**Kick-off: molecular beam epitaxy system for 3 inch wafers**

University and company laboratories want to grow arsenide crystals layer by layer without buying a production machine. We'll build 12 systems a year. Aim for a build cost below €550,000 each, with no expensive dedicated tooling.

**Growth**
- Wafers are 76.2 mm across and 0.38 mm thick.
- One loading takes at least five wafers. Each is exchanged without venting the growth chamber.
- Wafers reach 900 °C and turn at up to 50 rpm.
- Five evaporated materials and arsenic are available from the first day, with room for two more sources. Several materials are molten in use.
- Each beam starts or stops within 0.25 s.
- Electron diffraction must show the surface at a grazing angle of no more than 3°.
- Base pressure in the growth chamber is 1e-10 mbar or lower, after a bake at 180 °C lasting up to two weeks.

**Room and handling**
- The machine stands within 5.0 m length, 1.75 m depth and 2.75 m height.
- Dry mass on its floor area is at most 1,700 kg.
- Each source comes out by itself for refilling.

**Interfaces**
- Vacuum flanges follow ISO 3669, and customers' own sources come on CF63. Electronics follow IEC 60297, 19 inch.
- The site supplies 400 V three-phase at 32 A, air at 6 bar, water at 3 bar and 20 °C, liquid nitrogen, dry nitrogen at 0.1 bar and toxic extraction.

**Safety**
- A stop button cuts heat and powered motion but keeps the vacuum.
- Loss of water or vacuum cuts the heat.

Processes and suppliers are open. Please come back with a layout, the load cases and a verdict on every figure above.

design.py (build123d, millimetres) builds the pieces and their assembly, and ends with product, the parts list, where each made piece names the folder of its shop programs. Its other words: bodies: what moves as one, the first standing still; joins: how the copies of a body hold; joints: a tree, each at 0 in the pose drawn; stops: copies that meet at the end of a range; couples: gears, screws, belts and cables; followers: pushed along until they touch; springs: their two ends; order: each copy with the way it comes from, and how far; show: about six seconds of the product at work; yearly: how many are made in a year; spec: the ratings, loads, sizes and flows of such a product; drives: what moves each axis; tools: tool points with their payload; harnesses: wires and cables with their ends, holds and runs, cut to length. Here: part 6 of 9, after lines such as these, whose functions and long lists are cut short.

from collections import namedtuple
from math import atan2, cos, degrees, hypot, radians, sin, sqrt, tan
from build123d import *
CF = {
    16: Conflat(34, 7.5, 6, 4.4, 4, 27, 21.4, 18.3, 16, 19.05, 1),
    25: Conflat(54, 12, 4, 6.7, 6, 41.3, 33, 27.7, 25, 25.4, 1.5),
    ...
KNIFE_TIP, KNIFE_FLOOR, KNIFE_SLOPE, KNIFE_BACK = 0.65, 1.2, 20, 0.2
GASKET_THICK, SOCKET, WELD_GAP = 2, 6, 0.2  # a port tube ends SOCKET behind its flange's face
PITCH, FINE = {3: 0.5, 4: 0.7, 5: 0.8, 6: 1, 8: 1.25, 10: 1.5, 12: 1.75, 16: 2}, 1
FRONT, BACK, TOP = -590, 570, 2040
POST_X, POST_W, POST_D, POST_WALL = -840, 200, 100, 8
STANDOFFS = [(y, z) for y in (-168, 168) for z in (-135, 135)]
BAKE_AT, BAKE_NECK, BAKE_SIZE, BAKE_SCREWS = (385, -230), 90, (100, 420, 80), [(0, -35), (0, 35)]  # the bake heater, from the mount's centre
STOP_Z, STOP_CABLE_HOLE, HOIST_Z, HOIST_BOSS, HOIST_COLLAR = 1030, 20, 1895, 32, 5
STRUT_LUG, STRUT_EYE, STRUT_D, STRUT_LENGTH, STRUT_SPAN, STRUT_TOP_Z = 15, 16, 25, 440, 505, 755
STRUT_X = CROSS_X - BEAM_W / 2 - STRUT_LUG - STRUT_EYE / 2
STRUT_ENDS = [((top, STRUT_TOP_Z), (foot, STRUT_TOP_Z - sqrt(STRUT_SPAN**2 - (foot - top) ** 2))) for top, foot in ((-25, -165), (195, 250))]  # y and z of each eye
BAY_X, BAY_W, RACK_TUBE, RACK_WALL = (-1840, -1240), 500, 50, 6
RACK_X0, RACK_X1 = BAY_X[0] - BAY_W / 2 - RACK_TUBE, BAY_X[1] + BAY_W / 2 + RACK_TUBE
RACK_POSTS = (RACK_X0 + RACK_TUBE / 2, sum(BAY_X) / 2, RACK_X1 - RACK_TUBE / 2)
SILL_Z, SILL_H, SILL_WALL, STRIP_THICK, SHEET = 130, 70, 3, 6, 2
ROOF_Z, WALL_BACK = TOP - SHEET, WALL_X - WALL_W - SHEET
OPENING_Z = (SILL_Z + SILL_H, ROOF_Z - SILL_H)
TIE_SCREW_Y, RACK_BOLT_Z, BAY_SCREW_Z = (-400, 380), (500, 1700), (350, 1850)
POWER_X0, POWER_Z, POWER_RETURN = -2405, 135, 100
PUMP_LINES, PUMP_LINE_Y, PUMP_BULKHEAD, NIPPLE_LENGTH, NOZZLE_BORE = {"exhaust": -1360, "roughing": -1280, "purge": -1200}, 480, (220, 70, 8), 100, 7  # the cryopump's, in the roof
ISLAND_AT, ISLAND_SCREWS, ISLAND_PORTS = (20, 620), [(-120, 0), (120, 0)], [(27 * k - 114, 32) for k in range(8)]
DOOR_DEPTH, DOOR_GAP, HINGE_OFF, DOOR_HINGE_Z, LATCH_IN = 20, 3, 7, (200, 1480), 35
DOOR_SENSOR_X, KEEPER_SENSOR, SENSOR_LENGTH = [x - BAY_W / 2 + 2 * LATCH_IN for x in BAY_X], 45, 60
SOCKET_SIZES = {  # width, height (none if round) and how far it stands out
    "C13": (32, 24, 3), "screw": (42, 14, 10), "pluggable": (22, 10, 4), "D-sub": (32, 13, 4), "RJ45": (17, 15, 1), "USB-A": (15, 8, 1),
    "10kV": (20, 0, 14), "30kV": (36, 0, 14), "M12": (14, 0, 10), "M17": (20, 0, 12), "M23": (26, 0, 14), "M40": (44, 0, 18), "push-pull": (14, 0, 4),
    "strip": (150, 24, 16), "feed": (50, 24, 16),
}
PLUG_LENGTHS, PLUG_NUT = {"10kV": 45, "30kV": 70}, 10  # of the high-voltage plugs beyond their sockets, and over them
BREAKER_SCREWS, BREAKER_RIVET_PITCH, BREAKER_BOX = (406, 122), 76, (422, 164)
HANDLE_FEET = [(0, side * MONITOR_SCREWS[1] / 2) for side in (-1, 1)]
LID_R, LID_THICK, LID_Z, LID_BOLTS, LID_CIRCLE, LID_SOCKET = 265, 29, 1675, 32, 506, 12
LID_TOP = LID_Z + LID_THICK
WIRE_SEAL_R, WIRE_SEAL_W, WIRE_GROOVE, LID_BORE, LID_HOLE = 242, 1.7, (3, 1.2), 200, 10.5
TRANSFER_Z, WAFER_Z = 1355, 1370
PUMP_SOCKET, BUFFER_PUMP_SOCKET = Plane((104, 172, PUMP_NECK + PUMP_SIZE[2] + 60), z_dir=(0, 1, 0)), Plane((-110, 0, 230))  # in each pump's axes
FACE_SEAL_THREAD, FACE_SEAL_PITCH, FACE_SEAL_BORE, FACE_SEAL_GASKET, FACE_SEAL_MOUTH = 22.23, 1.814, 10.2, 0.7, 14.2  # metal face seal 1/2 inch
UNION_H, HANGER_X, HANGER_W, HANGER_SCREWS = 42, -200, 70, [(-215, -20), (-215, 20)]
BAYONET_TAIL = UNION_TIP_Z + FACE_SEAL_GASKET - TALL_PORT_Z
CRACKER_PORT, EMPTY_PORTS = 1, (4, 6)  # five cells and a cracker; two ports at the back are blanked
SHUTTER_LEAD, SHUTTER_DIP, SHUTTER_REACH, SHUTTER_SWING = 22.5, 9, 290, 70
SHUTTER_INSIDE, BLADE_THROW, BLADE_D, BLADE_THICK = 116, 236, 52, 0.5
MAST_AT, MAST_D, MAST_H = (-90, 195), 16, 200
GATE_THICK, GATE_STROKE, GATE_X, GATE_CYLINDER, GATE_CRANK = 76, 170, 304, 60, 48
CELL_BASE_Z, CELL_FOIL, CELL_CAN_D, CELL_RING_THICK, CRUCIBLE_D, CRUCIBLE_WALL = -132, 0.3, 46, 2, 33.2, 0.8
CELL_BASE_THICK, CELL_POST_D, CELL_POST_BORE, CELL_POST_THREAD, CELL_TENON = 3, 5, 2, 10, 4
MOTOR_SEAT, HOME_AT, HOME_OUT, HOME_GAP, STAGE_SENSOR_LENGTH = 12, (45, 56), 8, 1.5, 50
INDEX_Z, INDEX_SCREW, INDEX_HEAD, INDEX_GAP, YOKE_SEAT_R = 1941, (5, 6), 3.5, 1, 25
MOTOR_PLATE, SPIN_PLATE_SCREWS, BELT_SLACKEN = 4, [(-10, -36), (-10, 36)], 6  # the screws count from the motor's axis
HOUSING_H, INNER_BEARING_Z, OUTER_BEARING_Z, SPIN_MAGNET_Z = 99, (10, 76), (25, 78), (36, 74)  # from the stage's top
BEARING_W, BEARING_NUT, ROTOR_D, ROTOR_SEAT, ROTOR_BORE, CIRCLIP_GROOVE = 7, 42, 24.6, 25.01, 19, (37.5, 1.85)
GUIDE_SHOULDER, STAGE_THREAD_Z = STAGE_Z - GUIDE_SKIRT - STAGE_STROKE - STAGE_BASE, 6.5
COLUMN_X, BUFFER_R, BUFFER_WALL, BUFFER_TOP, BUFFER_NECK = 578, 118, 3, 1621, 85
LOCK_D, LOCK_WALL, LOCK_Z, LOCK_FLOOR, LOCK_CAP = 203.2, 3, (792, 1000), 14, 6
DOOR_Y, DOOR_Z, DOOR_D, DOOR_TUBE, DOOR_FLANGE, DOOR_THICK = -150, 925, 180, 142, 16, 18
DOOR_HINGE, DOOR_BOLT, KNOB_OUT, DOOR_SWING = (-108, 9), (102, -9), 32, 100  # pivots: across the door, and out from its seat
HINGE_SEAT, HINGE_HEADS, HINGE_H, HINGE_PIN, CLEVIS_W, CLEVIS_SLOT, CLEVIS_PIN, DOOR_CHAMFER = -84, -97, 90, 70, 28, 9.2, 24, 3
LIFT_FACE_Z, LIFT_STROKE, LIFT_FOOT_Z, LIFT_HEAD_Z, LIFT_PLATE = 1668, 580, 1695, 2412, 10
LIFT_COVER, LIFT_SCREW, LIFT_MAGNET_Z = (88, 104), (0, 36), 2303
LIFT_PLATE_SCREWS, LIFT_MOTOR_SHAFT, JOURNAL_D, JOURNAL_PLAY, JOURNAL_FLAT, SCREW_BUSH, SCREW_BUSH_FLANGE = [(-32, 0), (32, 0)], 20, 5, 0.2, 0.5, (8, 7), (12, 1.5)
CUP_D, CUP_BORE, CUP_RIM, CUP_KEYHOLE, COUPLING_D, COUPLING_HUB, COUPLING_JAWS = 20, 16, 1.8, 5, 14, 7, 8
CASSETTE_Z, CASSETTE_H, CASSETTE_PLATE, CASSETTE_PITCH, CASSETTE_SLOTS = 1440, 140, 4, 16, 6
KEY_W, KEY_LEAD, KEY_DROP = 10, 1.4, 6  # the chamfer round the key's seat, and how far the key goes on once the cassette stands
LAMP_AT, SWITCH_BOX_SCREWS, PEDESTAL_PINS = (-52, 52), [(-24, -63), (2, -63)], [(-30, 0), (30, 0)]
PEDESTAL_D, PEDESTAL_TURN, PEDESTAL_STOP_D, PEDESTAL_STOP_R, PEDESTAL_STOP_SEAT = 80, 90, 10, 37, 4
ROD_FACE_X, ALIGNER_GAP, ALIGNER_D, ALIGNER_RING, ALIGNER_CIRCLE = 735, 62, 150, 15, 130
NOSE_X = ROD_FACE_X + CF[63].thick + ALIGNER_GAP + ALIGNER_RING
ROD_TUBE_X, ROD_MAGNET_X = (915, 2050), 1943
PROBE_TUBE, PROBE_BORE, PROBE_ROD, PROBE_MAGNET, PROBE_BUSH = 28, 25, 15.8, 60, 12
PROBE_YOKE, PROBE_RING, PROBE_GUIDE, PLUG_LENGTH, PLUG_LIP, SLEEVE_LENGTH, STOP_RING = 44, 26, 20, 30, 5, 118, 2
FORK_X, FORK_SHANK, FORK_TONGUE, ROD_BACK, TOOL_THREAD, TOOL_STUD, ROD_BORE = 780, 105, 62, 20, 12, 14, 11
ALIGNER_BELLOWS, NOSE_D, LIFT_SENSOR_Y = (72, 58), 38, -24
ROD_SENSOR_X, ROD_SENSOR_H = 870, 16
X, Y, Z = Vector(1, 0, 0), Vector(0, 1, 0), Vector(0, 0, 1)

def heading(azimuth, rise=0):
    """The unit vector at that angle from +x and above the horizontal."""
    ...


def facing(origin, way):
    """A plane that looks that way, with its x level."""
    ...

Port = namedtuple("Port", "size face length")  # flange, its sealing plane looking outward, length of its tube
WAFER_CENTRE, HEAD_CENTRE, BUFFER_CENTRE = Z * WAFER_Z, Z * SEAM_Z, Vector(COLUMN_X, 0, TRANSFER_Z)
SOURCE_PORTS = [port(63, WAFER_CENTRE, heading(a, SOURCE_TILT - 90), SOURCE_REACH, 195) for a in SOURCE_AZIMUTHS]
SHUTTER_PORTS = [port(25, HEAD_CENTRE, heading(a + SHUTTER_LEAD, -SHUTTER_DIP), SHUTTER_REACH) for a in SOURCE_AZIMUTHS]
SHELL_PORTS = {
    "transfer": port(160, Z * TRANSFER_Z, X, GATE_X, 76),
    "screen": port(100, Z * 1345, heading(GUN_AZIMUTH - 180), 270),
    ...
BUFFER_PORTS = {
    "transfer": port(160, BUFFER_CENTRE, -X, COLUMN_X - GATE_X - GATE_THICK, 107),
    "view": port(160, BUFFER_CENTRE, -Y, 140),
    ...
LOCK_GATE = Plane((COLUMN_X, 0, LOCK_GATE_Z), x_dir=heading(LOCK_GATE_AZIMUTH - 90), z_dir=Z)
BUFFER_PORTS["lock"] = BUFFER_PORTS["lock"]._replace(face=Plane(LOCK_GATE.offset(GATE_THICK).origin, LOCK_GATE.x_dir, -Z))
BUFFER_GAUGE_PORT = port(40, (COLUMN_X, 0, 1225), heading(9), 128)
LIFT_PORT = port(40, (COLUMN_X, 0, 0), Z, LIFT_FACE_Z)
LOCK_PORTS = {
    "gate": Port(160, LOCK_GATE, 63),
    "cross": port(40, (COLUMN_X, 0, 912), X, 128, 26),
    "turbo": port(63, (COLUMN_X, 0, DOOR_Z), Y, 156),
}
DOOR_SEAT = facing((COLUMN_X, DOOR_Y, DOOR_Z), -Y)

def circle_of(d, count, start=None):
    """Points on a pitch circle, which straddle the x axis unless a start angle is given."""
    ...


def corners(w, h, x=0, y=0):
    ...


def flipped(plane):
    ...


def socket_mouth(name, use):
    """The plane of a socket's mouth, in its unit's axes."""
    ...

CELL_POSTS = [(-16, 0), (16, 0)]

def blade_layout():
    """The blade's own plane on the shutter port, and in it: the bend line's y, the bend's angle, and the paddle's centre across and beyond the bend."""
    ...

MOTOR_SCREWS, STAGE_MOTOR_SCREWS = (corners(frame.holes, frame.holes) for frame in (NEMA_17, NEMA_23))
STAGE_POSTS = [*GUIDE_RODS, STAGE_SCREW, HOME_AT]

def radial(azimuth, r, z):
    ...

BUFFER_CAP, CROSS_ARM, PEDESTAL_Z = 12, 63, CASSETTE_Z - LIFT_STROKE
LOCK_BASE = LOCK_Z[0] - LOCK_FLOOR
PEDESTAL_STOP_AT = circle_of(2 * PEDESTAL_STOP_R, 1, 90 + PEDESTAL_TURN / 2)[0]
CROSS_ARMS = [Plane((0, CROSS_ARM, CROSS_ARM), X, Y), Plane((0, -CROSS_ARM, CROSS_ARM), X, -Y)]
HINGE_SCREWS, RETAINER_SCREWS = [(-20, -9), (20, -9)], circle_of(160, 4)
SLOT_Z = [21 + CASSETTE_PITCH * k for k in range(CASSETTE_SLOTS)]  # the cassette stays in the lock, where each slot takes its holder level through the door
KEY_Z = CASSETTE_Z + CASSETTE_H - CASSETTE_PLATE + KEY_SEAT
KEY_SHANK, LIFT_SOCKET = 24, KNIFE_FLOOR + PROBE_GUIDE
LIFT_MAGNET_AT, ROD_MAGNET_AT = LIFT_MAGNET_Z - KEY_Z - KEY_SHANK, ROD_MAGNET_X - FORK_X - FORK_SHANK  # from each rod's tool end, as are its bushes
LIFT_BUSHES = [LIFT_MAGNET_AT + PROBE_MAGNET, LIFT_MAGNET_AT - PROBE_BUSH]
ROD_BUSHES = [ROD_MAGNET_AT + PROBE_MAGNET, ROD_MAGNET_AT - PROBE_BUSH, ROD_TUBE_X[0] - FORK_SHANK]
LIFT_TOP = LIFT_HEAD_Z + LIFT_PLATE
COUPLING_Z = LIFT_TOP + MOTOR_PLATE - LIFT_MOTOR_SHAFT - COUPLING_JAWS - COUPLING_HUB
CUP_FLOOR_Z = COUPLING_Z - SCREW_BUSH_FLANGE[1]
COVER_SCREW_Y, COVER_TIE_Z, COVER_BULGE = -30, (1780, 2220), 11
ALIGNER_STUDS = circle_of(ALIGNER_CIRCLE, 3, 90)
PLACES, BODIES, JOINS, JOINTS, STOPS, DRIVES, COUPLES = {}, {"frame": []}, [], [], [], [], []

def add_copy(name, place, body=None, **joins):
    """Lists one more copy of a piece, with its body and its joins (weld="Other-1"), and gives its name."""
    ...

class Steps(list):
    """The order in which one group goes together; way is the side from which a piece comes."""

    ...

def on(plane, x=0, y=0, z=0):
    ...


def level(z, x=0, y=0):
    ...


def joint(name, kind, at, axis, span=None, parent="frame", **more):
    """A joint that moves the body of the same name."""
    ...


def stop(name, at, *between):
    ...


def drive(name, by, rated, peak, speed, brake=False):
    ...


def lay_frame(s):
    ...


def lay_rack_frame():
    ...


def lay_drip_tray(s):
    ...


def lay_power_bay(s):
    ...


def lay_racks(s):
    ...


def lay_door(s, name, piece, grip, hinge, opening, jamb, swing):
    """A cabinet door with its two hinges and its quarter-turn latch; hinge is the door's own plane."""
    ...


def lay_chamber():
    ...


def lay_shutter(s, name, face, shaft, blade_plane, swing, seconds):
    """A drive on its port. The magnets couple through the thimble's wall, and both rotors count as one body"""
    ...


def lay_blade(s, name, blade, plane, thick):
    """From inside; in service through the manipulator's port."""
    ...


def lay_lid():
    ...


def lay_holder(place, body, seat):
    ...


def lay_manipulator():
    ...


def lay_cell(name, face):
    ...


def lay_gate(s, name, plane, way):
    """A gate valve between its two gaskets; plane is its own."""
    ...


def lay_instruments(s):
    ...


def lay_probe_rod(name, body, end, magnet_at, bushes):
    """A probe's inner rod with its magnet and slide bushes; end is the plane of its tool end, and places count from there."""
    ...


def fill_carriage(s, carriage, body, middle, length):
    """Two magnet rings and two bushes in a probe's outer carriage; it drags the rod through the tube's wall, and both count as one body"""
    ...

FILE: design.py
def lay_lift():
    s, carriage, head, body = Steps(), Steps(), Steps(), "cassette lift"
    axis, screw = level(0, COLUMN_X), level(0, COLUMN_X + LIFT_SCREW[0], LIFT_SCREW[1])
    flange = s.put("Lift flange", LIFT_PORT.face)
    pipe = s.put("Lift tube", on(LIFT_PORT.face, z=LIFT_SOCKET), Z, weld=flange)
    plug = s.put("Probe end plug", on(axis, z=LIFT_HEAD_Z - PLUG_LENGTH), Z, weld=pipe)
    s.group("lift rod", lay_probe_rod("Lift rod", body, axis.offset(KEY_Z + KEY_SHANK), LIFT_MAGNET_AT, LIFT_BUSHES), -Z, 730)
    s.put("Probe guide bush", on(LIFT_PORT.face, z=KNIFE_FLOOR), -Z, 110, snap=flange)
    drive_steps = Steps()
    foot = drive_steps.put("Lift foot plate", on(axis, z=LIFT_FOOT_Z), Z, 730)
    drive_steps.put("Lift screw bush", on(screw, z=LIFT_FOOT_Z + LIFT_PLATE), Z, 10, press=foot)
    drive_steps.put("Set screw M5x8", Pos(COLUMN_X) * radial(-90, PROBE_TUBE / 2 + 8, LIFT_FOOT_Z + LIFT_PLATE / 2).location, -Y)
    yoke = carriage.put("Lift carriage", on(axis, z=LIFT_MAGNET_Z - PROBE_BUSH) * Rot(Z=90), body=body)
    fill_carriage(carriage, yoke, body, axis.offset(LIFT_MAGNET_Z + PROBE_MAGNET / 2), PROBE_MAGNET + 2 * PROBE_BUSH)
    follower = carriage.put("Lift lead nut", on(screw, z=LIFT_MAGNET_Z - PROBE_BUSH + 4), Z, 100, body)
    drive_steps.group("lift carriage", carriage, Z, 140)
    plate = head.put("Lift head plate", on(axis, z=LIFT_HEAD_Z))
    cup = head.put("Lift screw cup", on(screw, z=LIFT_TOP), Z, press=plate)
    head.put("Lift screw bush", on(screw, z=CUP_FLOOR_Z), Z, press=cup)
    spindle = head.put("Lift lead screw", on(screw, z=LIFT_TOP), -Z, 30, "lift screw")
    head.put("Coupling screw hub", on(screw, z=COUPLING_Z), Z, body="lift screw")
    pinch = facing(screw.origin + X * (JOURNAL_D / 2 - JOURNAL_FLAT + 4) + Z * (COUPLING_Z + COUPLING_HUB / 2), X)
    head.screws("Set screw M3x4", pinch, body="lift screw")
    head.put("Lift sensor", on(axis, 0, LIFT_SENSOR_Y, LIFT_HEAD_Z + LIFT_PLATE), Z)
    drive_steps.group("lift head", head, Z, 740)
    drive_steps.screws("Cap screw M6x20", axis, z=LIFT_HEAD_Z + LIFT_PLATE)
    top, guard, seat = Steps(), Steps(), screw.offset(LIFT_TOP)
    top.put("Lift motor plate", seat)
    motor = top.unit({"Lift motor case": None, "Lift motor shaft": "lift screw"}, seat.offset(MOTOR_PLATE), Z, 30)
    top.screws("Button screw M3x8", flipped(seat), MOTOR_SCREWS)
    top.put("Coupling motor hub", flipped(screw.offset(COUPLING_Z + 2 * COUPLING_HUB + COUPLING_JAWS)), -Z, 20, "lift screw")
    top.screws("Set screw M3x4", pinch, [(0, COUPLING_HUB + COUPLING_JAWS)], body="lift screw")
    drive_steps.group("lift motor", top, Z, 30)
    drive_steps.screws("Button screw M4x10", seat, LIFT_PLATE_SCREWS, MOTOR_PLATE)
    guard.put("Lift cover back", on(axis, z=LIFT_FOOT_Z), Y, weld=guard.put("Lift cover", on(axis, z=LIFT_FOOT_Z)))  # stitched along both seams
    drive_steps.group("lift guard", guard, Z, 800)
    for side in (-1, 1):
        drive_steps.screws("Button screw M4x10", facing((COLUMN_X + side * LIFT_COVER[0] / 2, COVER_SCREW_Y, LIFT_PLATE / 2), X * side), [(0, LIFT_FOOT_Z), (0, LIFT_HEAD_Z)])
    joint(body, "slide", (COLUMN_X, 0, LIFT_MAGNET_Z), Z, [-LIFT_STROKE - KEY_DROP, 0], after={"lock gate": GATE_STROKE})
    joint("lift screw", "hinge", screw.offset(LIFT_HEAD_Z).origin, Z)
    stop(body, 0, "Lift rod-1", plug)
    stop(body, -LIFT_STROKE - KEY_DROP, yoke, foot)
    COUPLES.append({"follows": "lift screw", "drive": body, "ratio": -180, "between": [spindle, follower], "unit": True})
    drive(body, motor, 90, 120, 20, brake=True)  # limited by the magnets; the brake is the screw, which locks itself
    return s, drive_steps


def lay_cassette():
    """Open along x: it sets a holder down on the fork, which carries it on through the cassette to the cradle."""
    s, body, base = Steps(), "cassette", level(CASSETTE_Z, COLUMN_X)
    floor = s.put("Cassette floor", base, body=body)
    combs = s.put("Cassette comb", [base.location * Rot(Z=turn) for turn in (0, 180)], Z, body=body, weld=floor)
    roof = s.put("Cassette roof", on(base, z=CASSETTE_H - CASSETTE_PLATE), Z, body=body, weld=combs)
    key = s.put("Lift key", Pos(COLUMN_X, 0, KEY_Z) * Rot(Z=90), -Z, 45, "cassette lift")
    s.group("next holder", lay_holder(on(base, z=SLOT_Z[-1]), body, combs), path=[(0, 0, 5), (130, 0, 0)])
    joint(body, "slide", base.origin, Z, [0, KEY_DROP], "cassette lift", lifts_off=True)  # it hangs on the key by its weight, until the pedestal takes it
    stop(body, 0, roof, key)
    return s


def lay_lock():
    s, leaf, axis, seat = Steps(), Steps(), level(0, COLUMN_X), DOOR_SEAT
    body = s.put("Lock body", on(axis, z=LOCK_Z[0]))
    cap = s.put("Lock cap", on(axis, z=LOCK_Z[1]), Z, weld=body)
    for name, p in LOCK_PORTS.items():
        s.weld_port(p, cap if name == "gate" else body, name != "gate")
    neck = s.put("Door tube", flipped(seat.offset(-SOCKET)), -Y, weld=body)
    flange = s.put("Door flange", seat, -Y, weld=neck)
    base = Steps()
    floor = base.put("Lock floor", on(axis, z=LOCK_BASE), weld=body)
    post = base.put("Pedestal stop", on(axis, *PEDESTAL_STOP_AT, LOCK_Z[0] - PEDESTAL_STOP_SEAT), Z, 10, weld=floor)
    s.group("lock floor", base, -Z, 80)
    s.put("Strut lug", facing((STRUT_X + STRUT_EYE / 2, 0, LOCK_BASE), X), -Z, weld=floor)
    s.mount(["Bake lamp"], Port(16, flipped(level(LOCK_BASE, COLUMN_X + LAMP_AT[0], LAMP_AT[1])), 0), 220)
    knob = s.mount({"Pedestal drive body": None, "Pedestal drive knob": "pedestal"}, Port(16, flipped(axis.offset(LOCK_BASE)), 0), 100, aside=8)
    table = s.put("Pedestal", on(axis, z=PEDESTAL_Z), Z, 250, "pedestal")
    s.step([add_copy("Set screw M4x6", facing((COLUMN_X, -9, PEDESTAL_Z - 12), -Y), "pedestal")], path=[(0, -45, 0), (0, 0, 60), (0, -120, 0)])
    joint("pedestal", "hinge", (COLUMN_X, 0, LOCK_BASE), Z, [0, PEDESTAL_TURN], holds_by=knob)
    for end in (0, PEDESTAL_TURN):
        stop("pedestal", end, table, post)
    s.mount(["Turbo pump"], LOCK_PORTS["turbo"], aside=10)
    cross = LOCK_PORTS["cross"]
    s.mount(["Lock cross"], cross, aside=10)
    for name, arm in zip(("Lock gauge", "Vent valve"), CROSS_ARMS):
        s.mount([name], Port(40, Plane(cross.face.location * arm.location), 0))
    hinge = s.put("Door hinge block", seat, -X)
    s.put("Cap screw M5x20", [facing(seat.from_local_coords((HINGE_HEADS, y, z)), -X) for y, z in HINGE_SCREWS], -X)
    pivot, eye = (seat.from_local_coords((x, 0, z)) for x, z in (DOOR_HINGE, DOOR_BOLT))
    bolt = s.put("Swing bolt", facing(eye, X), -Y, body="swing bolt")
    s.put("Swing bolt pin", Pos(eye + Z * (CLEVIS_W / 2 - CLEVIS_PIN)), Z, 40, press=flange)
    s.put("Door seal", on(seat, z=-1.95), -Y, press=flange)
    door = leaf.put("Lock door", seat, body="lock door")
    for name, z in (("Glass seal", 3.85), ("Door glass", 5), ("Glass retainer", 13)):
        leaf.put(name, on(seat, z=z), -Y, 30, "lock door")
    leaf.screws("Button screw M3x8", seat, RETAINER_SCREWS, 16, "lock door")
    s.group("lock door", leaf, -Y)
    s.put("Door pin", Pos(pivot + Z * (HINGE_H / 2 - HINGE_PIN - 6)), Z, 100, press=hinge)
    nut_knob = s.put("Door knob", facing(eye + X * KNOB_OUT, X), X, 30, "door knob")
    turns = 360 * (KNOB_OUT + DOOR_BOLT[1] - DOOR_THICK) / PITCH[8]
    joint("lock door", "hinge", pivot, -Z, [0, DOOR_SWING], holds_by="hand")
    joint("swing bolt", "hinge", eye, -Z, [0, 90], holds_by="hand")
    joint("door knob", "screw", eye + X * KNOB_OUT, -X, [0, turns], "swing bolt", pitch=PITCH[8], after={"swing bolt": 90})
    stop("lock door", 0, door, flange)
    stop("lock door", DOOR_SWING, door, hinge)
    stop("swing bolt", 0, bolt, flange)
    stop("swing bolt", 90, bolt, door)
    stop("door knob", turns, nut_knob, door)
    return s


def lay_column():
    s, axis, down = Steps(), level(0, COLUMN_X), BUFFER_PORTS["lock"]
    halves = [s.put("Buffer half shell", Pos(BUFFER_CENTRE))]
    halves.append(s.put("Buffer half shell", Plane(BUFFER_CENTRE, Y, -Z), Z, weld=halves[0]))
    for name in ("transfer", "view", "pump", "rod"):
        s.weld_port(BUFFER_PORTS[name], halves, name != "transfer")
    behind = heading(90, -36)  # between two bolts
    s.put("Tie bridge", Plane(BUFFER_CENTRE - X * 128 + behind * CF[160].tube / 2, X, behind), behind, weld=f"Port tube {CF[160].tube}x{BUFFER_PORTS['transfer'].length}-1")
    lower = s.put("Buffer lower tube", Pos(down.face.offset(-SOCKET).origin), -Z, weld=halves[0])
    s.put("Bored flange CF160", flipped(down.face), -Z, weld=lower)
    s.weld_port(BUFFER_GAUGE_PORT, lower)
    upper = s.put("Buffer upper tube", on(axis, z=TRANSFER_Z + BUFFER_NECK), Z, weld=halves[1])
    s.weld_port(LIFT_PORT, s.put("Buffer cap", on(axis, z=BUFFER_TOP), Z, weld=upper))
    probe, lift_drive = lay_lift()
    s.gasket(40, LIFT_PORT.face)
    s.group("lift probe", probe, Z, 90)
    s.bolts(40, LIFT_PORT.face)
    s.extend(lift_drive)
    s.put("Lift switch box", on(axis, z=BUFFER_TOP + BUFFER_CAP), -Y)
    s.put("Button screw M4x10", [on(axis, x, y, BUFFER_TOP + BUFFER_CAP + 5) for x, y in SWITCH_BOX_SCREWS], Z)
    s.group("cassette", lay_cassette(), -Z, 500)  # the key is screwed in first, and picks the cassette up from the pedestal
    seat = lay_gate(s, "lock gate", LOCK_GATE, -Z)
    s.group("load lock", lay_lock(), -Z)
    s.bolts(160, seat, aside=20)
    s.mount(["Buffer window frame", "Buffer window glass"], BUFFER_PORTS["view"])
    s.mount(["Ion gauge"], BUFFER_GAUGE_PORT, 70, aside=10)
    return s


def lay_struts(s):
    for k, ends in enumerate(STRUT_ENDS, 1):
        strut = Steps()
        top, foot = (Vector(STRUT_X, y, z) for y, z in ends)
        way = (top - foot).normalized()
        strut.put("Strut", Plane((top + foot - way * STRUT_LENGTH) / 2, X, way))
        strut.put("Rod end", Plane(top, X, -way), way)
        strut.put("Rod end", Plane(foot, X, way), -way)
        s.group(f"strut {k}", strut, -X, 20)
        for eye in (top, foot):
            s.screws("Hex bolt M12x30", facing(eye - X * STRUT_EYE / 2, -X))


def lay_transfer_rod():
    s, sleeve, body, axis = Steps(), Steps(), "transfer rod", facing((0, 0, TRANSFER_Z), X)
    flange = s.put("Aligner flange", axis.offset(ROD_FACE_X))
    bellows = s.put("Aligner bellows", axis.offset(ROD_FACE_X + CF[63].thick), X, weld=flange)
    s.put("Aligner stud", [on(axis, x, y, ROD_FACE_X + 107) for x, y in ALIGNER_STUDS], X, 100)
    s.put("Nut M8", [on(axis, x, y, NOSE_X - ALIGNER_RING - 6.8) for x, y in ALIGNER_STUDS], X)
    yoke = s.put("Aligner ring", axis.offset(NOSE_X - ALIGNER_RING), X, weld=bellows)
    s.put("Nut M8", [on(axis, x, y, NOSE_X) for x, y in ALIGNER_STUDS], X)
    nose = s.put("Rod nose", axis.offset(NOSE_X), X, weld=yoke)
    pipe = s.put("Rod tube", axis.offset(ROD_TUBE_X[0]), X, weld=nose)
    plug = s.put("Probe end plug", axis.offset(ROD_TUBE_X[1]), X, weld=pipe)
    start = FORK_X + FORK_SHANK
    s.group("inner rod", lay_probe_rod("Transfer rod", body, axis.offset(start), ROD_MAGNET_AT, ROD_BUSHES), -X, 1320)
    guide = s.put("Probe guide bush", axis.offset(ROD_TUBE_X[0] - PROBE_GUIDE), -X, 200, snap=nose)
    fork = Steps()
    fork.put("Transfer fork", Pos(FORK_X, 0, TRANSFER_Z), -X, body=body, weld=fork.put("Fork shank", axis.offset(FORK_X), body=body))
    s.group("fork", fork, -X, 150)
    s.put("Rod sensor", Plane((ROD_SENSOR_X, 0, TRANSFER_Z), -Z, X), X, 1260, clamp=nose)
    middle = axis.offset(ROD_MAGNET_X + PROBE_MAGNET / 2)
    fill_carriage(sleeve, sleeve.put("Rod sleeve", middle, body=body), body, middle, SLEEVE_LENGTH)
    near = s.put("Sleeve stop ring", middle.offset(-SLEEVE_LENGTH / 2 - FORK_X - STOP_RING), X, 960, clamp=pipe)  # set to the fork's reach
    s.group("magnet sleeve", sleeve, X, 180)
    far = s.put("Sleeve stop ring", middle.offset(SLEEVE_LENGTH / 2 + ROD_BACK), X, clamp=plug)
    thumb = s.put("Thumb screw", Pos(middle.origin + Z * PROBE_TUBE / 2), Z, 30, body)
    joint(body, "turn-slide", middle.origin, -X, {"slide": [-ROD_BACK, FORK_X]}, after={"transfer gate": GATE_STROKE}, holds_by=[thumb, pipe])
    stop(f"{body}.slide", -ROD_BACK, "Transfer rod-1", plug)
    stop(f"{body}.slide", FORK_X, f"Probe slide bush-{len(PLACES['Probe slide bush'])}", guide)
    stop(f"{body}.slide", -ROD_BACK, "Carriage bush-3", far)
    stop(f"{body}.slide", FORK_X, "Carriage bush-4", near)
    return s


def lay_machine():
    s = Steps()
    lay_frame(s)
    chamber, end_face = lay_chamber()
    s.group("growth chamber", chamber, X, 380)
    s.screws("Cap screw M16x45", end_face, STANDOFFS)
    seat = lay_gate(s, "transfer gate", SHELL_PORTS["transfer"].face, X)
    for k, p in enumerate(SHUTTER_PORTS):
        if k in EMPTY_PORTS:
            s.mount(["Blank flange CF25"], p)
        else:
            blade = Plane(p.face.location * blade_layout()[0].location)
            lay_shutter(s, f"shutter {k + 1}", p.face, "Shutter shaft", blade, SHUTTER_SWING, 0.15)
            lay_blade(s, f"shutter {k + 1}", "Shutter blade", blade, BLADE_THICK)
    s.put("Lid wire seal", Pos(Z=LID_Z - WIRE_GROOVE[1]), Z)
    s.group("lid", lay_lid(), Z, 420)
    s.put("Lid bolt", [Pos(x, y, LID_TOP) for x, y in circle_of(LID_CIRCLE, LID_BOLTS)], Z, 66)
    s.put("Cable mast", Pos(*MAST_AT, LID_TOP), Z, 20)
    s.gasket(200, level(LID_TOP))
    s.group("manipulator", lay_manipulator(), Z, 750)
    s.bolts(200, level(LID_TOP), aside=25)
    for k, p in enumerate(SOURCE_PORTS):
        if k in EMPTY_PORTS:
            s.mount(["Blank flange CF63"], p)
        elif k != CRACKER_PORT:
            s.gasket(63, p.face)
            s.group(f"cell {k + 1}", lay_cell(f"cell {k + 1}", p.face), p.face.z_dir, 250)
            s.bolts(63, p.face, aside=5)
    lay_instruments(s)
    s.mount(["Cracker body", "Cracker positioner"], SOURCE_PORTS[CRACKER_PORT], 250, aside=20)
    s.group("column", lay_column(), X, 400)
    s.bolts(160, seat, aside=20)
    lay_struts(s)
    s.mount(["Buffer ion pump"], BUFFER_PORTS["pump"], aside=20)
    s.gasket(63, BUFFER_PORTS["rod"].face)
    s.group("rod", lay_transfer_rod(), X)
    s.bolts(63, BUFFER_PORTS["rod"].face, aside=5)
    s.group("rack frame", lay_rack_frame(), -X, 700)
    s.put("Button screw M8x16", [facing((RACK_X1 - RACK_WALL, y, z), -X) for y in (FRONT + RACK_TUBE / 2, BACK - RACK_TUBE / 2) for z in RACK_BOLT_Z], -X, 150)
    s.put("Purge union", Pos(PUMP_LINES["purge"], PUMP_LINE_Y, ROOF_Z), Z, 25)
    lay_drip_tray(s)
    lay_power_bay(s)
    for pump, mouth in (("Ion pump", PUMP_SOCKET), ("Buffer ion pump", BUFFER_PUMP_SOCKET)):
        s.put("Pump plug", PLACES[pump][0] * mouth.location, Y, 20)
    lay_racks(s)
    button = facing((POST_X, FRONT, STOP_Z), -Y)
    s.unit({"Stop box": None, "Stop button": None}, button, -Y)
    s.put("Cap screw M4x16", [on(button, k * 30, k * 38, 6) for k in (-1, 1)], -Y, 80)
    sill = OPENING_Z[0] + DOOR_GAP
    for side, x, jamb, swing in zip(("left", "right"), BAY_X, ("Rack middle post-2", "Rack right post-2"), (180, 140)):
        lay_door(s, f"{side} rear door", "Rear door", RACK_TUBE, Plane((x + BAY_W / 2, BACK + HINGE_OFF, sill), -X, Z), BAY_W, jamb, swing)
    lay_door(s, "side door", "Side door", SHEET + 20, Plane((POWER_X0 - HINGE_OFF, BACK - POWER_RETURN, sill), -Y, Z), BACK - FRONT - 2 * POWER_RETURN, "Power bay back-1", 185)
    s.put("Cabinet roof", Pos(RACK_POSTS[1], 0, ROOF_Z), Z)
    s.screws("Button screw M6x12", level(TOP), [(x, y) for x in RACK_POSTS[::2] for y in TIE_SCREW_Y])
    return s


ORDER = lay_machine()


# ---------------------------------------------------------------- Materials, finishes and bought units

STEEL, MILD_SHEET, VACUUM_STEEL, STAINLESS_SHEET = "mild steel S235", "steel DC01", "stainless steel 304L", "stainless steel 304"
ALUMINIUM, ALUMINIUM_SHEET, BOLT_STEEL = "aluminium 6061-T6", "aluminium 5052-H32", "stainless steel 316"
BLACK, HOOD_BLACK, SATIN, BRIGHT, MATT = "#1b171b paint", "#302b31 paint", "stainless steel", "polished stainless steel", "aluminium"
REFRACTORY, PBN = "steel", "#efe6d0 plastic"
STOP_BUTTON = "emergency stop button in a box, two break contacts, 24 V"
DOOR_HINGE_UNIT = "weld-on lift-off flag hinge, 80 long"
DOOR_LATCH = "clip-in quarter-turn latch"
SHUTTERED_VIEWPORT = "viewport CF63 with hand shutter"
PHOSPHOR_SCREEN = "phosphor screen on a leaded CF100 viewport, with hand shutter"
FLUX_GAUGE = "beam flux gauge on a CF40 bellows drive, air cylinder bore 25, stroke 200, 6 bar"
GAS_ANALYSER = "quadrupole gas analyser on CF40, 200 amu, 24 V 60 W"
GATE_VALVE = "UHV gate valve CF160, air cylinder bore 50, 6 bar, with position switches"
CRACKER = "valved arsenic cracker 500 cc on CF63, two heaters 600 W, with 24 V valve positioner"
VANE_ACTUATOR = "pneumatic vane actuator, 0.12 N m at 6 bar, cushioned stops"
ROTARY_FEEDTHROUGH = "rotary feedthrough on CF16, by hand, with friction brake"
STAGE_DRIVE = "stepper linear actuator NEMA 23, 1.26 N m, 24 V 2.8 A, with thrust bearings for 1,300 N, encoder, lead screw Tr8x2 x 90 and nut"
LIFT_DRIVE = "stepper motor NEMA 17, 0.4 N m, 24 V 1.7 A, with encoder, shaft 5 x 20"
LIFT_SCREW_SET = "lead screw Tr8x2 x 704, stainless, with both ends turned to 5 and a flat, and bronze nut"
JAW_COUPLING = "plug-in jaw coupling 14 x 22, 1 N m, with stainless hubs, bores 5"
SHUTTER_COUPLING = "magnet coupling, SmCo, 0.3 N m: canned inner rotor 15 x 40 on a weld hub, and outer rotor 28 x 70"
SPIN_COUPLING = "magnet coupling, SmCo, eight poles, 2 N m: canned inner rotor 35.5 x 38 on a weld hub, and outer rotor 52 x 46"
PROBE_COUPLING = "linear and rotary magnet coupling, SmCo, 120 N and 1.5 N m: canned inner stack 24 x 60 and two outer rings 44 x 26"
VACUUM_BEARING = "ball bearing 6805, 25 x 37 x 7, 440C with silver-plated balls, dry, for vacuum"
PULLEY_BEARING = "ball bearing 6808, 40 x 52 x 7, shielded, PFPE grease"
SPIN_DRIVE = "stepper motor NEMA 17, 0.4 N m, 24 V 1.7 A, with encoder"


def thread(d, start, end, male=False, pitch=None):
    return {"male": male, "d": d, "pitch": pitch or PITCH[d], "from": tuple(start), "to": tuple(end)}


def tapped(d, points, z0, z1):
    return [thread(d, (x, y, z0), (x, y, z1)) for x, y in points]


def plug_thread(kind, mouth=Plane.XY, male=True):
    """Of a high-voltage socket, or of its plug's nut."""
    return thread(SOCKET_SIZES[kind][0], mouth.origin, mouth.offset(-PLUG_NUT).origin, male, FINE)


def made(folder, material, finish, **more):
    return {"folder": folder, "material": material, "finish": finish, **more}


def bought(name, finish, grams=None, **more):
    return {"bought": name, "finish": finish, **({"grams": grams} if grams else {}), **more}


PIECES = {
    "Front post": made("front_post", STEEL, BLACK),
    "Rear post": made("rear_post", STEEL, BLACK),
    "Hoist boss": made("hoist_boss", STEEL, BLACK),
    "Post sole": made("post_sole", STEEL, BLACK),
    "Post cap": made("post_cap", STEEL, BLACK),
    "Leg sole": made("leg_sole", STEEL, BLACK),
    "Middle sole": made("middle_sole", STEEL, BLACK),
    "Rack sole": made("rack_sole", STEEL, BLACK),
    "Leg cap": made("leg_cap", STEEL, BLACK),
    "Beam cap": made("beam_cap", STEEL, BLACK),
    "Wall sill": made("wall_sill", STEEL, BLACK),
    "Wall header": made("wall_header", STEEL, BLACK),
    "Wall upright": made("wall_upright", STEEL, BLACK),
    "Wall sheet": made("wall_sheet", MILD_SHEET, BLACK),
    "Edge guard": bought("edge guard for 2 mm sheet, EPDM with a steel clip core, 890 long", "black rubber", material="rubber EPDM"),
    "Cable way guard": bought("edge guard for 2.5 mm sheet, EPDM with a steel clip core, 750 long", "black rubber", material="rubber EPDM"),
    "Post grommet": bought("grommet for a hole of 20 in a wall of 8, bore 14, EPDM", "black rubber", material="rubber EPDM"),
    "Earth stud": bought("weld-on earth stud M6 with nut, stainless", SATIN, 16, material=STAINLESS_SHEET),
    "Wall tie bar": made("wall_tie_bar", STEEL, BLACK),
    "Rack tie bar": made("rack_tie_bar", STEEL, BLACK),
    "Base beam": made("base_beam", STEEL, BLACK),
    "Base diagonal": made("base_diagonal", STEEL, BLACK),
    "Base gusset": made("base_gusset", STEEL, BLACK),
    "Cross member": made("cross_member", STEEL, BLACK),
    "Leg": made("leg", STEEL, BLACK),
    "Outrigger": made("outrigger", STEEL, BLACK),
    "Mount plate": made("mount_plate", STEEL, BLACK),
    "Chamber standoff": made("chamber_standoff", STEEL, BLACK),
    "Quilt wall": made("quilt_wall", STAINLESS_SHEET, SATIN),
    "Bake quilt": bought("bake-out quilt, aluminised glass cloth, 765 x 935 x 40", "#d9d4cc paint", 4500, material="felt"),
    "Quilt screw": bought("shoulder screw ISO 7379, 8 x 40, M6, stainless", SATIN, material=BOLT_STEEL, threads=[thread(6, (0, 0, 0), (0, 0, -11), True)]),
    "Bake heater": bought("bake-out fan heater for wall mounting, three-phase 400 V 4,500 W, with thermocouple and over-temperature cut-out", SATIN, 4200, threads=tapped(6, BAKE_SCREWS, 0, 12)),
    "Manifold plate": made("manifold_plate", STEEL, BLACK),
    "Water manifold": bought("water manifold, 12 ways with ball valves for 10 mm hose, union for 16 mm hose, flow switch, 10 bar", "chrome", 3200),
    "Levelling foot": bought("levelling foot M16 x 100 with lock nut, pad 70, 15 kN", SATIN, 420, threads=[thread(16, (0, 0, 30), (0, 0, 110), True)]),
    "Rack foot": bought("levelling foot M12 x 100 with lock nut, pad 45, 8 kN", SATIN, 200, threads=[thread(12, (0, 0, 30), (0, 0, 110), True)]),
    "Rear foot": bought("levelling foot M16 x 150 with lock nut, pad 70, 15 kN", SATIN, 500, threads=[thread(16, (0, 0, 30), (0, 0, 165), True)]),
    "Hoist ring": bought("swivel hoist ring M16, 1,100 kg", "chrome", 600, threads=[thread(16, (0, 0, 0), (0, 0, -18), True)]),
    "Stop box": bought(STOP_BUTTON, "#f2c618 plastic", 220),
    "Stop button": bought(STOP_BUTTON, "#d2301e plastic", 30),
    "Strut": made("strut", ALUMINIUM, BRIGHT),
    "Strut boss": made("strut_boss", STEEL, BLACK),
    "Rod end": bought("rod end M12 male, bore 12, ISO 12240-4, with lock nut", SATIN, 100, threads=[thread(12, (0, 0, 22), (0, 0, 54), True)]),
    "Rack left post": made("rack_left_post", STEEL, BLACK),
    "Rack middle post": made("rack_middle_post", STEEL, BLACK),
    "Rack right post": made("rack_right_post", STEEL, BLACK),
    "Rack sill": made("rack_sill", STEEL, BLACK),
    "Rack tie": made("rack_tie", STEEL, BLACK),
    "Rack strip": made("rack_strip", STEEL, BLACK),
    "Cabinet roof": made("cabinet_roof", MILD_SHEET, BLACK),
    "Cabinet floor": made("cabinet_floor", MILD_SHEET, BLACK),
    "Service bulkhead": bought("weld-in bulkhead with three quick couplings G3/8, stainless, 10 bar", SATIN, material=STAINLESS_SHEET),
    "Pump bulkhead": made("pump_bulkhead", STEEL, BLACK),
    "Bulkhead nipple": bought("KF25 hose adapter for bore 12, 100 long, stainless", SATIN, material=STAINLESS_SHEET),
    "Purge union": bought("push-in bulkhead union for 6 mm hose, M12 x 1, stainless", SATIN, material=STAINLESS_SHEET, threads=[thread(12, (0, 0, 0), (0, 0, -20), True, FINE)]),
    "Tray rail": made("tray_rail", STEEL, BLACK),
    "Drip tray": made("drip_tray", STAINLESS_SHEET, SATIN),
    "Drip tray end": made("drip_tray_end", STAINLESS_SHEET, SATIN),
    "Supply support": made("supply_support", STEEL, BLACK),
    "Instrument rest": made("instrument_rest", STEEL, BLACK),
    "Power bay front": made("power_bay_front", MILD_SHEET, BLACK),
    "Power bay back": made("power_bay_back", MILD_SHEET, BLACK),
    "Supply gland": bought("snap-in cable gland M32 with cord grip, for 11 to 20 mm", "black plastic", 35),
    "Power bay floor": made("power_bay_floor", MILD_SHEET, BLACK),
    "Power bay lintel": made("power_bay_lintel", MILD_SHEET, BLACK),
    "Rear door": made("rear_door", MILD_SHEET, BLACK),
    "Side door": made("side_door", MILD_SHEET, BLACK),
    "Hinge pin leaf": bought(DOOR_HINGE_UNIT, BLACK, 80, material=STEEL),

    "Hinge socket leaf": bought(DOOR_HINGE_UNIT, BLACK, 60, material=STEEL),
    "Latch housing": bought(DOOR_LATCH, "black plastic", 30),
    "Latch spindle": bought(DOOR_LATCH, "zinc steel", 35),
    "Latch cam": bought("push-on cam for a quarter-turn latch, 51 long", "zinc steel", 30),
    "Latch keeper": made("latch_keeper", STEEL, BLACK),
    "Door sensor": bought("inductive sensor M12 x 1, PNP, range 4, 24 V 0.3 W, with thread lock", SATIN, 30, threads=[thread(12, (0, 0, 5 - SENSOR_LENGTH), (0, 0, -1), True, 1)]),
    "Blank panel 2U": made("blank_panel_2u", ALUMINIUM_SHEET, BLACK),
    "Blank panel 3U": made("blank_panel_3u", ALUMINIUM_SHEET, BLACK),
    "Blank panel 4U": made("blank_panel_4u", ALUMINIUM_SHEET, BLACK),
    "Gauge panel": made("gauge_panel", ALUMINIUM_SHEET, BLACK),
    "Ion pump panel": made("ion_pump_panel", ALUMINIUM_SHEET, BLACK),
    "Pump panel": made("pump_panel", ALUMINIUM_SHEET, BLACK),
    "Temperature panel": made("temperature_panel", ALUMINIUM_SHEET, BLACK),
    "Bake panel": made("bake_panel", ALUMINIUM_SHEET, BLACK),
    "Breaker panel": made("breaker_panel", ALUMINIUM_SHEET, BLACK),
    "Monitor panel": made("monitor_panel", ALUMINIUM_SHEET, BLACK),
    "Vent panel": made("vent_panel", ALUMINIUM_SHEET, BLACK),
    "Pump plug": bought("shrouded coaxial high-voltage plug with interlock contact, 10 kV, bakeable to 220 C", SATIN, 60, threads=[plug_thread("10kV", male=False)]),
    "Gun plug": bought("shrouded high-voltage plug, four poles and interlock contact, 30 kV", SATIN, 180, threads=[plug_thread("30kV", male=False)]),
    "Heater supply": bought("programmable DC supply, 19 inch 1U, 40 V 19 A, 750 W", "#dcdcd8 paint", 7000),
    "Sublimator supply": bought("titanium sublimation pump supply, 19 inch 3U, 50 A, 400 W", "#e8e8e6 paint", 14000),
    "Gun supply": bought("electron gun supply with cable interlock, 19 inch 3U, 15 kV, 150 W", "#2a262a paint", 10000, threads=[plug_thread("30kV", socket_mouth("Gun supply", "output"))]),
    "Computer": bought("industrial computer with USB 3 ports, 19 inch 2U, 230 V 250 W", "#221e22 paint", 8000),
    "Monitor": bought("open-frame touch screen, 19 inch, 24 V 30 W", "#7d86d8 plastic", 4500),
    "Monitor handle": bought("bow handle 160, bar 10, tapped M5, black anodised aluminium", HOOD_BLACK, 45, threads=tapped(5, HANDLE_FEET, 0, 12)),
    "Breaker row": bought("16 circuit breakers C10, 230 V, on a panel-mounting DIN carrier", "#ecebe6 plastic", 2300, threads=tapped(5, corners(*BREAKER_SCREWS), 0, -10)),
    "Ion gauge controller": bought("ion gauge controller, half rack, 230 V 100 W", "#e6e8ec plastic", 1800),
    "Vacuum gauge controller": bought("vacuum gauge controller, half rack, 230 V 60 W", "#55525a plastic", 1700),
    "Ion pump controller": bought("ion pump controller, two channels with cable interlocks, 7 kV, 200 W", "#9d94c4 plastic", 6000, threads=[plug_thread("10kV", socket_mouth("Ion pump controller", use)) for use in ("growth", "buffer")]),
    "Cryopump controller": bought("cryopump controller, 230 V 150 W", "#b9b6ba plastic", 4500),
    "Turbo controller": bought("turbo pump controller, 230 V 110 W", "#c4c2c8 plastic", 1700),
    "Temperature controller": bought("PID temperature controller, two loops, 1/16 DIN, 24 V 6 W", "#77747c plastic", 200),
    "Bake controller": bought("bake-out controller with over-temperature cut-out, two zones: switches 230 V 1,100 W and three-phase 400 V 4,500 W", "#38343a plastic", 1900),
    "Power meter": bought("three-phase power meter, 400 V", "#8c8c78 plastic", 350),
    "Bake timer": bought("bake-out timer with display, 24 V 5 W", "#6c7080 plastic", 400),
    "Blanking cover": bought("blanking cover for a 92 x 92 cut-out", "#353037 plastic", 40),
    "Service socket": bought("panel socket with residual current device 30 mA, 230 V 16 A", "black plastic", 140),
    "Main isolator": bought("main isolator, four poles and earth terminal, 400 V 40 A", "#46424a plastic", 450),
    "Key switch": bought("key switch, 22 mm, 24 V", "chrome", 60),
    "Phase lamp": bought("pilot lamp, 22 mm, 230 V 1 W", "#c9c6c8 plastic", 25),
    "Cabinet fan": bought("fan 120 mm with clip-in finger guard, 24 V 6 W", "chrome", 320),
    "Side stop button": bought("emergency stop button with shroud, 22 mm, two break contacts", "#f2c618 plastic", 90),
    "Gear plate": made("gear_plate", "galvanised steel DX51D", "zinc steel"),
    "Wiring duct": bought("slotted wiring duct 60 x 60 x 700 with lid and push rivets", "grey plastic", material="PVC"),
    "Riser duct": bought("slotted wiring duct 60 x 60 x 1600 with lid and push rivets", "grey plastic", material="PVC"),
    "DIN rail": bought("top-hat rail 35 x 7.5 x 700, EN 60715", "zinc steel", 230),
    "Rail rivet": bought("RIVET 5x3.5", "zinc steel"),
    "Contactor": bought("contactor, three poles, 400 V 40 A, coil 24 V", "grey plastic", 550),
    "Safety relay": bought("emergency stop relay, two channels, 24 V", "#f2c618 plastic", 200),
    "Control supply": bought("power supply 24 V 20 A, 480 W, with fuse", "aluminium", 1300),
    "Controller": bought("programmable controller with 32 inputs, 32 outputs, two Ethernet ports and RS-485, 24 V 15 W", "grey plastic", 900),
    "Stepper drive": bought("stepper drive with encoder input, 24 V 3 A", "black plastic", 250),
    "Terminal row": bought("row of 30 terminals and fuse holders, with bridges and earth terminals, to 10 mm2, 57 A", "grey plastic", 450),
    "Interlock board": made("interlock_board", "FR4", "green plastic"),
    "Board carrier": bought("rail carrier for a 160 x 100 board", "green plastic", 90, material="PVC"),
    "Valve island": bought("valve island on Ethernet with a separate valve supply: exhaust valve, 12 solenoid valves 5/2 and eight sensor and output ports, 24 V 1 W each, 6 bar", "#3a383c plastic", 1600, threads=tapped(5, ISLAND_SCREWS, 0, 12)),
    "Chamber shell": made("chamber_shell", VACUUM_STEEL, SATIN),
    "Chamber head": made("chamber_head", VACUUM_STEEL, SATIN),
    "Cable ring": made("cable_ring", STAINLESS_SHEET, SATIN),
    "Chamber flange": made("chamber_flange", VACUUM_STEEL, BRIGHT),
    "Lid wire seal": bought("wire seal 484 x 1.6, annealed copper OFHC, drawn as squeezed", "copper", 27, material="copper OFHC"),
    "Lid bolt": bought("hexagon flange bolt ISO 4162, M10 x 65, A4-80, silver-plated", SATIN, material=BOLT_STEEL, threads=[thread(10, (0, 0, 0), (0, 0, -65), True)]),
    "Chamber lid": made("chamber_lid", VACUUM_STEEL, BRIGHT),
    "Cable mast": made("cable_mast", "stainless steel 303", BRIGHT, threads=[thread(10, (0, 0, 0), (0, 0, -13), True)]),
    "Tie bridge": made("tie_bridge", STAINLESS_SHEET, SATIN),
    "Duct front": made("duct_front", VACUUM_STEEL, SATIN),
    "Duct back": made("duct_back", VACUUM_STEEL, SATIN),
    "Duct top": made("duct_top", VACUUM_STEEL, SATIN),
    "Duct bottom": made("duct_bottom", VACUUM_STEEL, SATIN),
    "Duct rib": made("duct_rib", VACUUM_STEEL, SATIN),
    "Duct end plate": made("duct_end_plate", VACUUM_STEEL, SATIN),
    "Pump jack block": made("pump_jack_block", VACUUM_STEEL, BRIGHT),
    "Cryopanel inner shell": made("cryopanel_inner_shell", VACUUM_STEEL, BRIGHT),
    "Cryopanel outer shell": made("cryopanel_outer_shell", VACUUM_STEEL, BRIGHT),
    "Cryopanel floor ring": made("cryopanel_floor_ring", VACUUM_STEEL, BRIGHT),
    "Cryopanel roof": made("cryopanel_roof", VACUUM_STEEL, BRIGHT),
    "Cryopanel dip pipe": made("cryopanel_dip_pipe", VACUUM_STEEL, BRIGHT),
    "Cryopanel hanger": made("cryopanel_hanger", VACUUM_STEEL, BRIGHT),
    "Face seal union": bought("male face seal fitting 1/2 inch with a weld stub, 316L", BRIGHT, material="stainless steel 316L", threads=[thread(FACE_SEAL_THREAD, (0, 0, UNION_H - 19), (0, 0, UNION_H - 5), True, FACE_SEAL_PITCH)]),
    "Face seal gasket": bought("face seal gasket 1/2 inch, copper", "copper", material="copper OFHC"),
    "Nitrogen bayonet": bought("liquid nitrogen bayonet feedthrough on CF40, re-entrant, with a female face seal 1/2 inch on its tail", BRIGHT, 750, material=VACUUM_STEEL, threads=[thread(FACE_SEAL_THREAD, (0, 0, BAYONET_TAIL - FACE_SEAL_MOUTH), (0, 0, BAYONET_TAIL), pitch=FACE_SEAL_PITCH)]),
    "Source shroud": made("source_shroud", VACUUM_STEEL, BRIGHT),
    "Shroud coil": made("shroud_coil", VACUUM_STEEL, BRIGHT),
    "Shroud foot": made("shroud_foot", VACUUM_STEEL, BRIGHT),
    "Port stub CF25": made("port_stub_cf25", VACUUM_STEEL, SATIN),
    "Port stub CF40": made("port_stub_cf40", VACUUM_STEEL, SATIN),
    "Port stub CF63": made("port_stub_cf63", VACUUM_STEEL, BRIGHT),
    "Port stub CF100": made("port_stub_cf100", VACUUM_STEEL, BRIGHT),
    "Port stub CF160": made("port_stub_cf160", VACUUM_STEEL, BRIGHT),
    "Blank flange CF25": made("blank_flange_cf25", VACUUM_STEEL, BRIGHT),
    "Blank flange CF63": made("blank_flange_cf63", VACUUM_STEEL, BRIGHT),
    "Burst disc": bought("burst disc on CF40, all metal, opens at 0.7 bar over the room", BRIGHT, 330, material=VACUUM_STEEL),
    "Roughing valve": bought("all-metal angle valve, CF40 to KF25, worked by a torque wrench, bakeable to 300 C", BRIGHT, 1300, material=VACUUM_STEEL),
    "Viewport frame": bought(SHUTTERED_VIEWPORT, BRIGHT, 2100, material=VACUUM_STEEL),
    "Viewport glass": bought(SHUTTERED_VIEWPORT, "clear", 45, material="glass"),
    "Screen frame": bought(PHOSPHOR_SCREEN, BRIGHT, 3300, material=VACUUM_STEEL),
    "Screen glass": bought(PHOSPHOR_SCREEN, "clear", 150, material="glass"),
    "Pyrometer port frame": bought("viewport CF40, fused silica", BRIGHT, 262, material=VACUUM_STEEL),
    "Hood collar": made("hood_collar", ALUMINIUM, HOOD_BLACK),
    "Hood front": made("hood_front", ALUMINIUM_SHEET, HOOD_BLACK),
    "Hood half": made("hood_half", ALUMINIUM_SHEET, HOOD_BLACK),
    "Hood end": made("hood_end", ALUMINIUM_SHEET, HOOD_BLACK),
    "Screen camera": bought("USB 3 camera with 16 mm lens, powered by its port, 5 V 3 W", "black plastic", 320, threads=tapped(4, [(-18, 0), (18, 0)], 0, -10)),
    "Electron gun": bought("electron diffraction gun on CF40, 15 kV", BRIGHT, 3800),
    "Flux gauge drive": bought(FLUX_GAUGE, BRIGHT, 3600),
    "Flux gauge head": bought(FLUX_GAUGE, BRIGHT, 300),
    "Ion gauge": bought("ion gauge on CF40, 2e-11 to 1e-3 mbar, 12 W", BRIGHT, 600),
    "Sublimator": bought("titanium sublimation cartridge on CF40, three filaments, 50 A", BRIGHT, 900),
    "Gas analyser probe": bought(GAS_ANALYSER, BRIGHT, 1300),
    "Gas analyser case": bought(GAS_ANALYSER, "#a7a3a8 paint", 2100),
    "Ion pump": bought("ion pump 400 l/s, CF160, second port blanked, with bake heaters, 7 kV", SATIN, 95000, threads=[plug_thread("10kV", PUMP_SOCKET)]),
    "Cryopump": bought("cryopump CF160, 1,000 l/s, two stages, with a relief valve in an exhaust housing and 24 V purge and roughing valves, cold head 230 V 100 W", SATIN, 13000),
    "Gate valve body": bought(GATE_VALVE, SATIN, 14500, threads=[*tapped(8, circle_of(CF[160].circle, CF[160].bolts), 0, 12), *tapped(8, circle_of(CF[160].circle, CF[160].bolts), GATE_THICK, GATE_THICK - 12)]),
    "Gate valve plate": bought(GATE_VALVE, BRIGHT, 1500),
    "Cell flange": made("cell_flange", VACUUM_STEEL, BRIGHT, threads=tapped(CELL_POST_D, CELL_POSTS, KNIFE_FLOOR, CELL_POST_THREAD + 1)),
    "Cell post": made("cell_post", "tantalum", REFRACTORY, threads=[thread(CELL_POST_D, (0, 0, -CELL_BASE_Z), (0, 0, CELL_POST_THREAD - CELL_BASE_Z), True)]),
    "Cell base": made("cell_base", "tantalum", REFRACTORY),
    "Cell shield": made("cell_shield", "tantalum", REFRACTORY),
    "Cell spacer": made("cell_spacer", "tantalum", REFRACTORY),
    "Cell outer foil": made("cell_outer_foil", "tantalum", REFRACTORY),
    "Cell inner foil": made("cell_inner_foil", "tantalum", REFRACTORY),
    "Filament ring": made("filament_ring", "ceramic PBN", PBN),
    "Cell filament": bought("heater wire, tantalum 1 mm, formed to a cage, 1.8 ohms hot, 30 V 500 W", REFRACTORY, material="tantalum"),
    "Crucible": made("crucible", "ceramic PBN", PBN),
    "Jacket sleeve": made("jacket_sleeve", VACUUM_STEEL, BRIGHT),
    "Jacket tube": made("jacket_tube", VACUUM_STEEL, BRIGHT),
    "Water pipe": made("water_pipe", VACUUM_STEEL, BRIGHT),
    "Water feed pipe": made("water_feed_pipe", VACUUM_STEEL, BRIGHT),
    "Water stub": made("water_stub", VACUUM_STEEL, BRIGHT),
    "Power feedthrough": bought("weld-in power feedthrough, two molybdenum leads, 25 A", BRIGHT, 190, material=VACUUM_STEEL),
    "Cell thermocouple": bought("thermocouple type C on a weld-in feedthrough", BRIGHT, 170, material=VACUUM_STEEL),
    "Cracker body": bought(CRACKER, SATIN, 11000),
    "Cracker positioner": bought(CRACKER, "#262226 paint", 1300),
    "Shutter housing": made("shutter_housing", VACUUM_STEEL, BRIGHT),
    "Shutter bush": made("shutter_bush", "polyimide", "#8a5a22 plastic"),
    "Shutter collar bush": made("shutter_collar_bush", "polyimide", "#8a5a22 plastic"),
    "Shutter shaft": made("shutter_shaft", VACUUM_STEEL, BRIGHT),
    "Main shutter shaft": made("main_shutter_shaft", VACUUM_STEEL, BRIGHT),
    "Shutter inner magnet": bought(SHUTTER_COUPLING, BRIGHT, 56, material=VACUUM_STEEL),
    "Shutter outer magnet": bought(SHUTTER_COUPLING, BRIGHT, 190),
    "Shutter sleeve": made("shutter_sleeve", ALUMINIUM, BRIGHT),
    "Shutter actuator case": bought(VANE_ACTUATOR, "#e6dcae paint", 70),
    "Shutter actuator shaft": bought(VANE_ACTUATOR, BRIGHT, 35),
    "Shutter blade": made("shutter_blade", "tantalum", REFRACTORY),
    "Blade screw": bought("button head screw with ribbed locking flange, M4 x 10, stainless", SATIN, material=BOLT_STEEL, threads=[thread(4, (0, 0, 0), (0, 0, -10), True)]),
    "Main shutter blade": made("main_shutter_blade", "molybdenum", REFRACTORY),
    "Shutter stop arm": made("shutter_stop_arm", VACUUM_STEEL, BRIGHT),
    "Stage flange": made("stage_flange", VACUUM_STEEL, BRIGHT, threads=tapped(10, STAGE_POSTS, CF[200].thick, STAGE_THREAD_Z)),
    "Stage bellows": made("stage_bellows", "stainless steel 316L", SATIN),
    "Stage guide rod": made("stage_guide_rod", "stainless steel 440C", BRIGHT, threads=[thread(10, (0, 0, 0), (0, 0, -13), True)]),
    "Stage circlip": bought("circlip DIN 471, 20 x 1.2", SATIN, material="stainless spring steel 301", flexible=True),
    "Stage bush": made("stage_bush", "bronze CuSn12", "bronze"),
    "Stage plate": made("stage_plate", VACUUM_STEEL, BRIGHT),
    "Home post": made("home_post", "stainless steel 303", BRIGHT, threads=[thread(10, (0, 0, 0), (0, 0, -13), True)]),
    "Stage sensor": bought("inductive sensor M8 x 1 for all metals, PNP, range 3, 24 V 0.3 W, with M8 socket and thread lock", SATIN, 14, threads=[thread(8, (0, 0, 1), (0, 0, STAGE_SENSOR_LENGTH), True, FINE)]),
    "Stage nut post": made("stage_nut_post", "stainless steel 303", BRIGHT, threads=[thread(10, (0, 0, 0), (0, 0, -13), True)]),
    "Stage motor case": bought(STAGE_DRIVE, "#2c2a2c paint", 780, threads=tapped(4, STAGE_MOTOR_SCREWS, 0, 9)),
    "Stage lead screw": bought(STAGE_DRIVE, BRIGHT, 50),
    "Stage lead nut": bought(STAGE_DRIVE, "bronze", 18, threads=[thread(14, (0, 0, 0), (0, 0, 20), True, 1)]),
    "Rotary housing": made("rotary_housing", VACUUM_STEEL, BRIGHT, threads=[thread(BEARING_NUT, (0, 0, KNIFE_FLOOR), (0, 0, INNER_BEARING_Z[0]), pitch=FINE)]),
    "Bearing nut": made("bearing_nut", VACUUM_STEEL, BRIGHT, threads=[thread(BEARING_NUT, (0, 0, 0), (0, 0, 7), True, FINE)]),
    "Circlip": bought("circlip DIN 471, 40 x 1.75", SATIN, material="stainless spring steel 301", flexible=True),
    "Rotor shaft": made("rotor_shaft", VACUUM_STEEL, BRIGHT),
    "Rotor bearing inner": bought(VACUUM_BEARING, BRIGHT, 8),
    "Rotor bearing outer": bought(VACUUM_BEARING, BRIGHT, 14),
    "Pulley bearing inner": bought(PULLEY_BEARING, BRIGHT, 13),
    "Pulley bearing outer": bought(PULLEY_BEARING, BRIGHT, 20),
    "Spin inner magnet": bought(SPIN_COUPLING, BRIGHT, 175, material=VACUUM_STEEL),
    "Spin outer magnet": bought(SPIN_COUPLING, BRIGHT, 240),
    "Rotor pulley": made("rotor_pulley", "stainless steel 430", BRIGHT),
    "Index screw": bought("hexagon screw DIN 933, M5 x 6, stainless", SATIN, material=BOLT_STEEL, threads=[thread(INDEX_SCREW[0], (0, 0, 0), (0, 0, -INDEX_SCREW[1]), True)]),
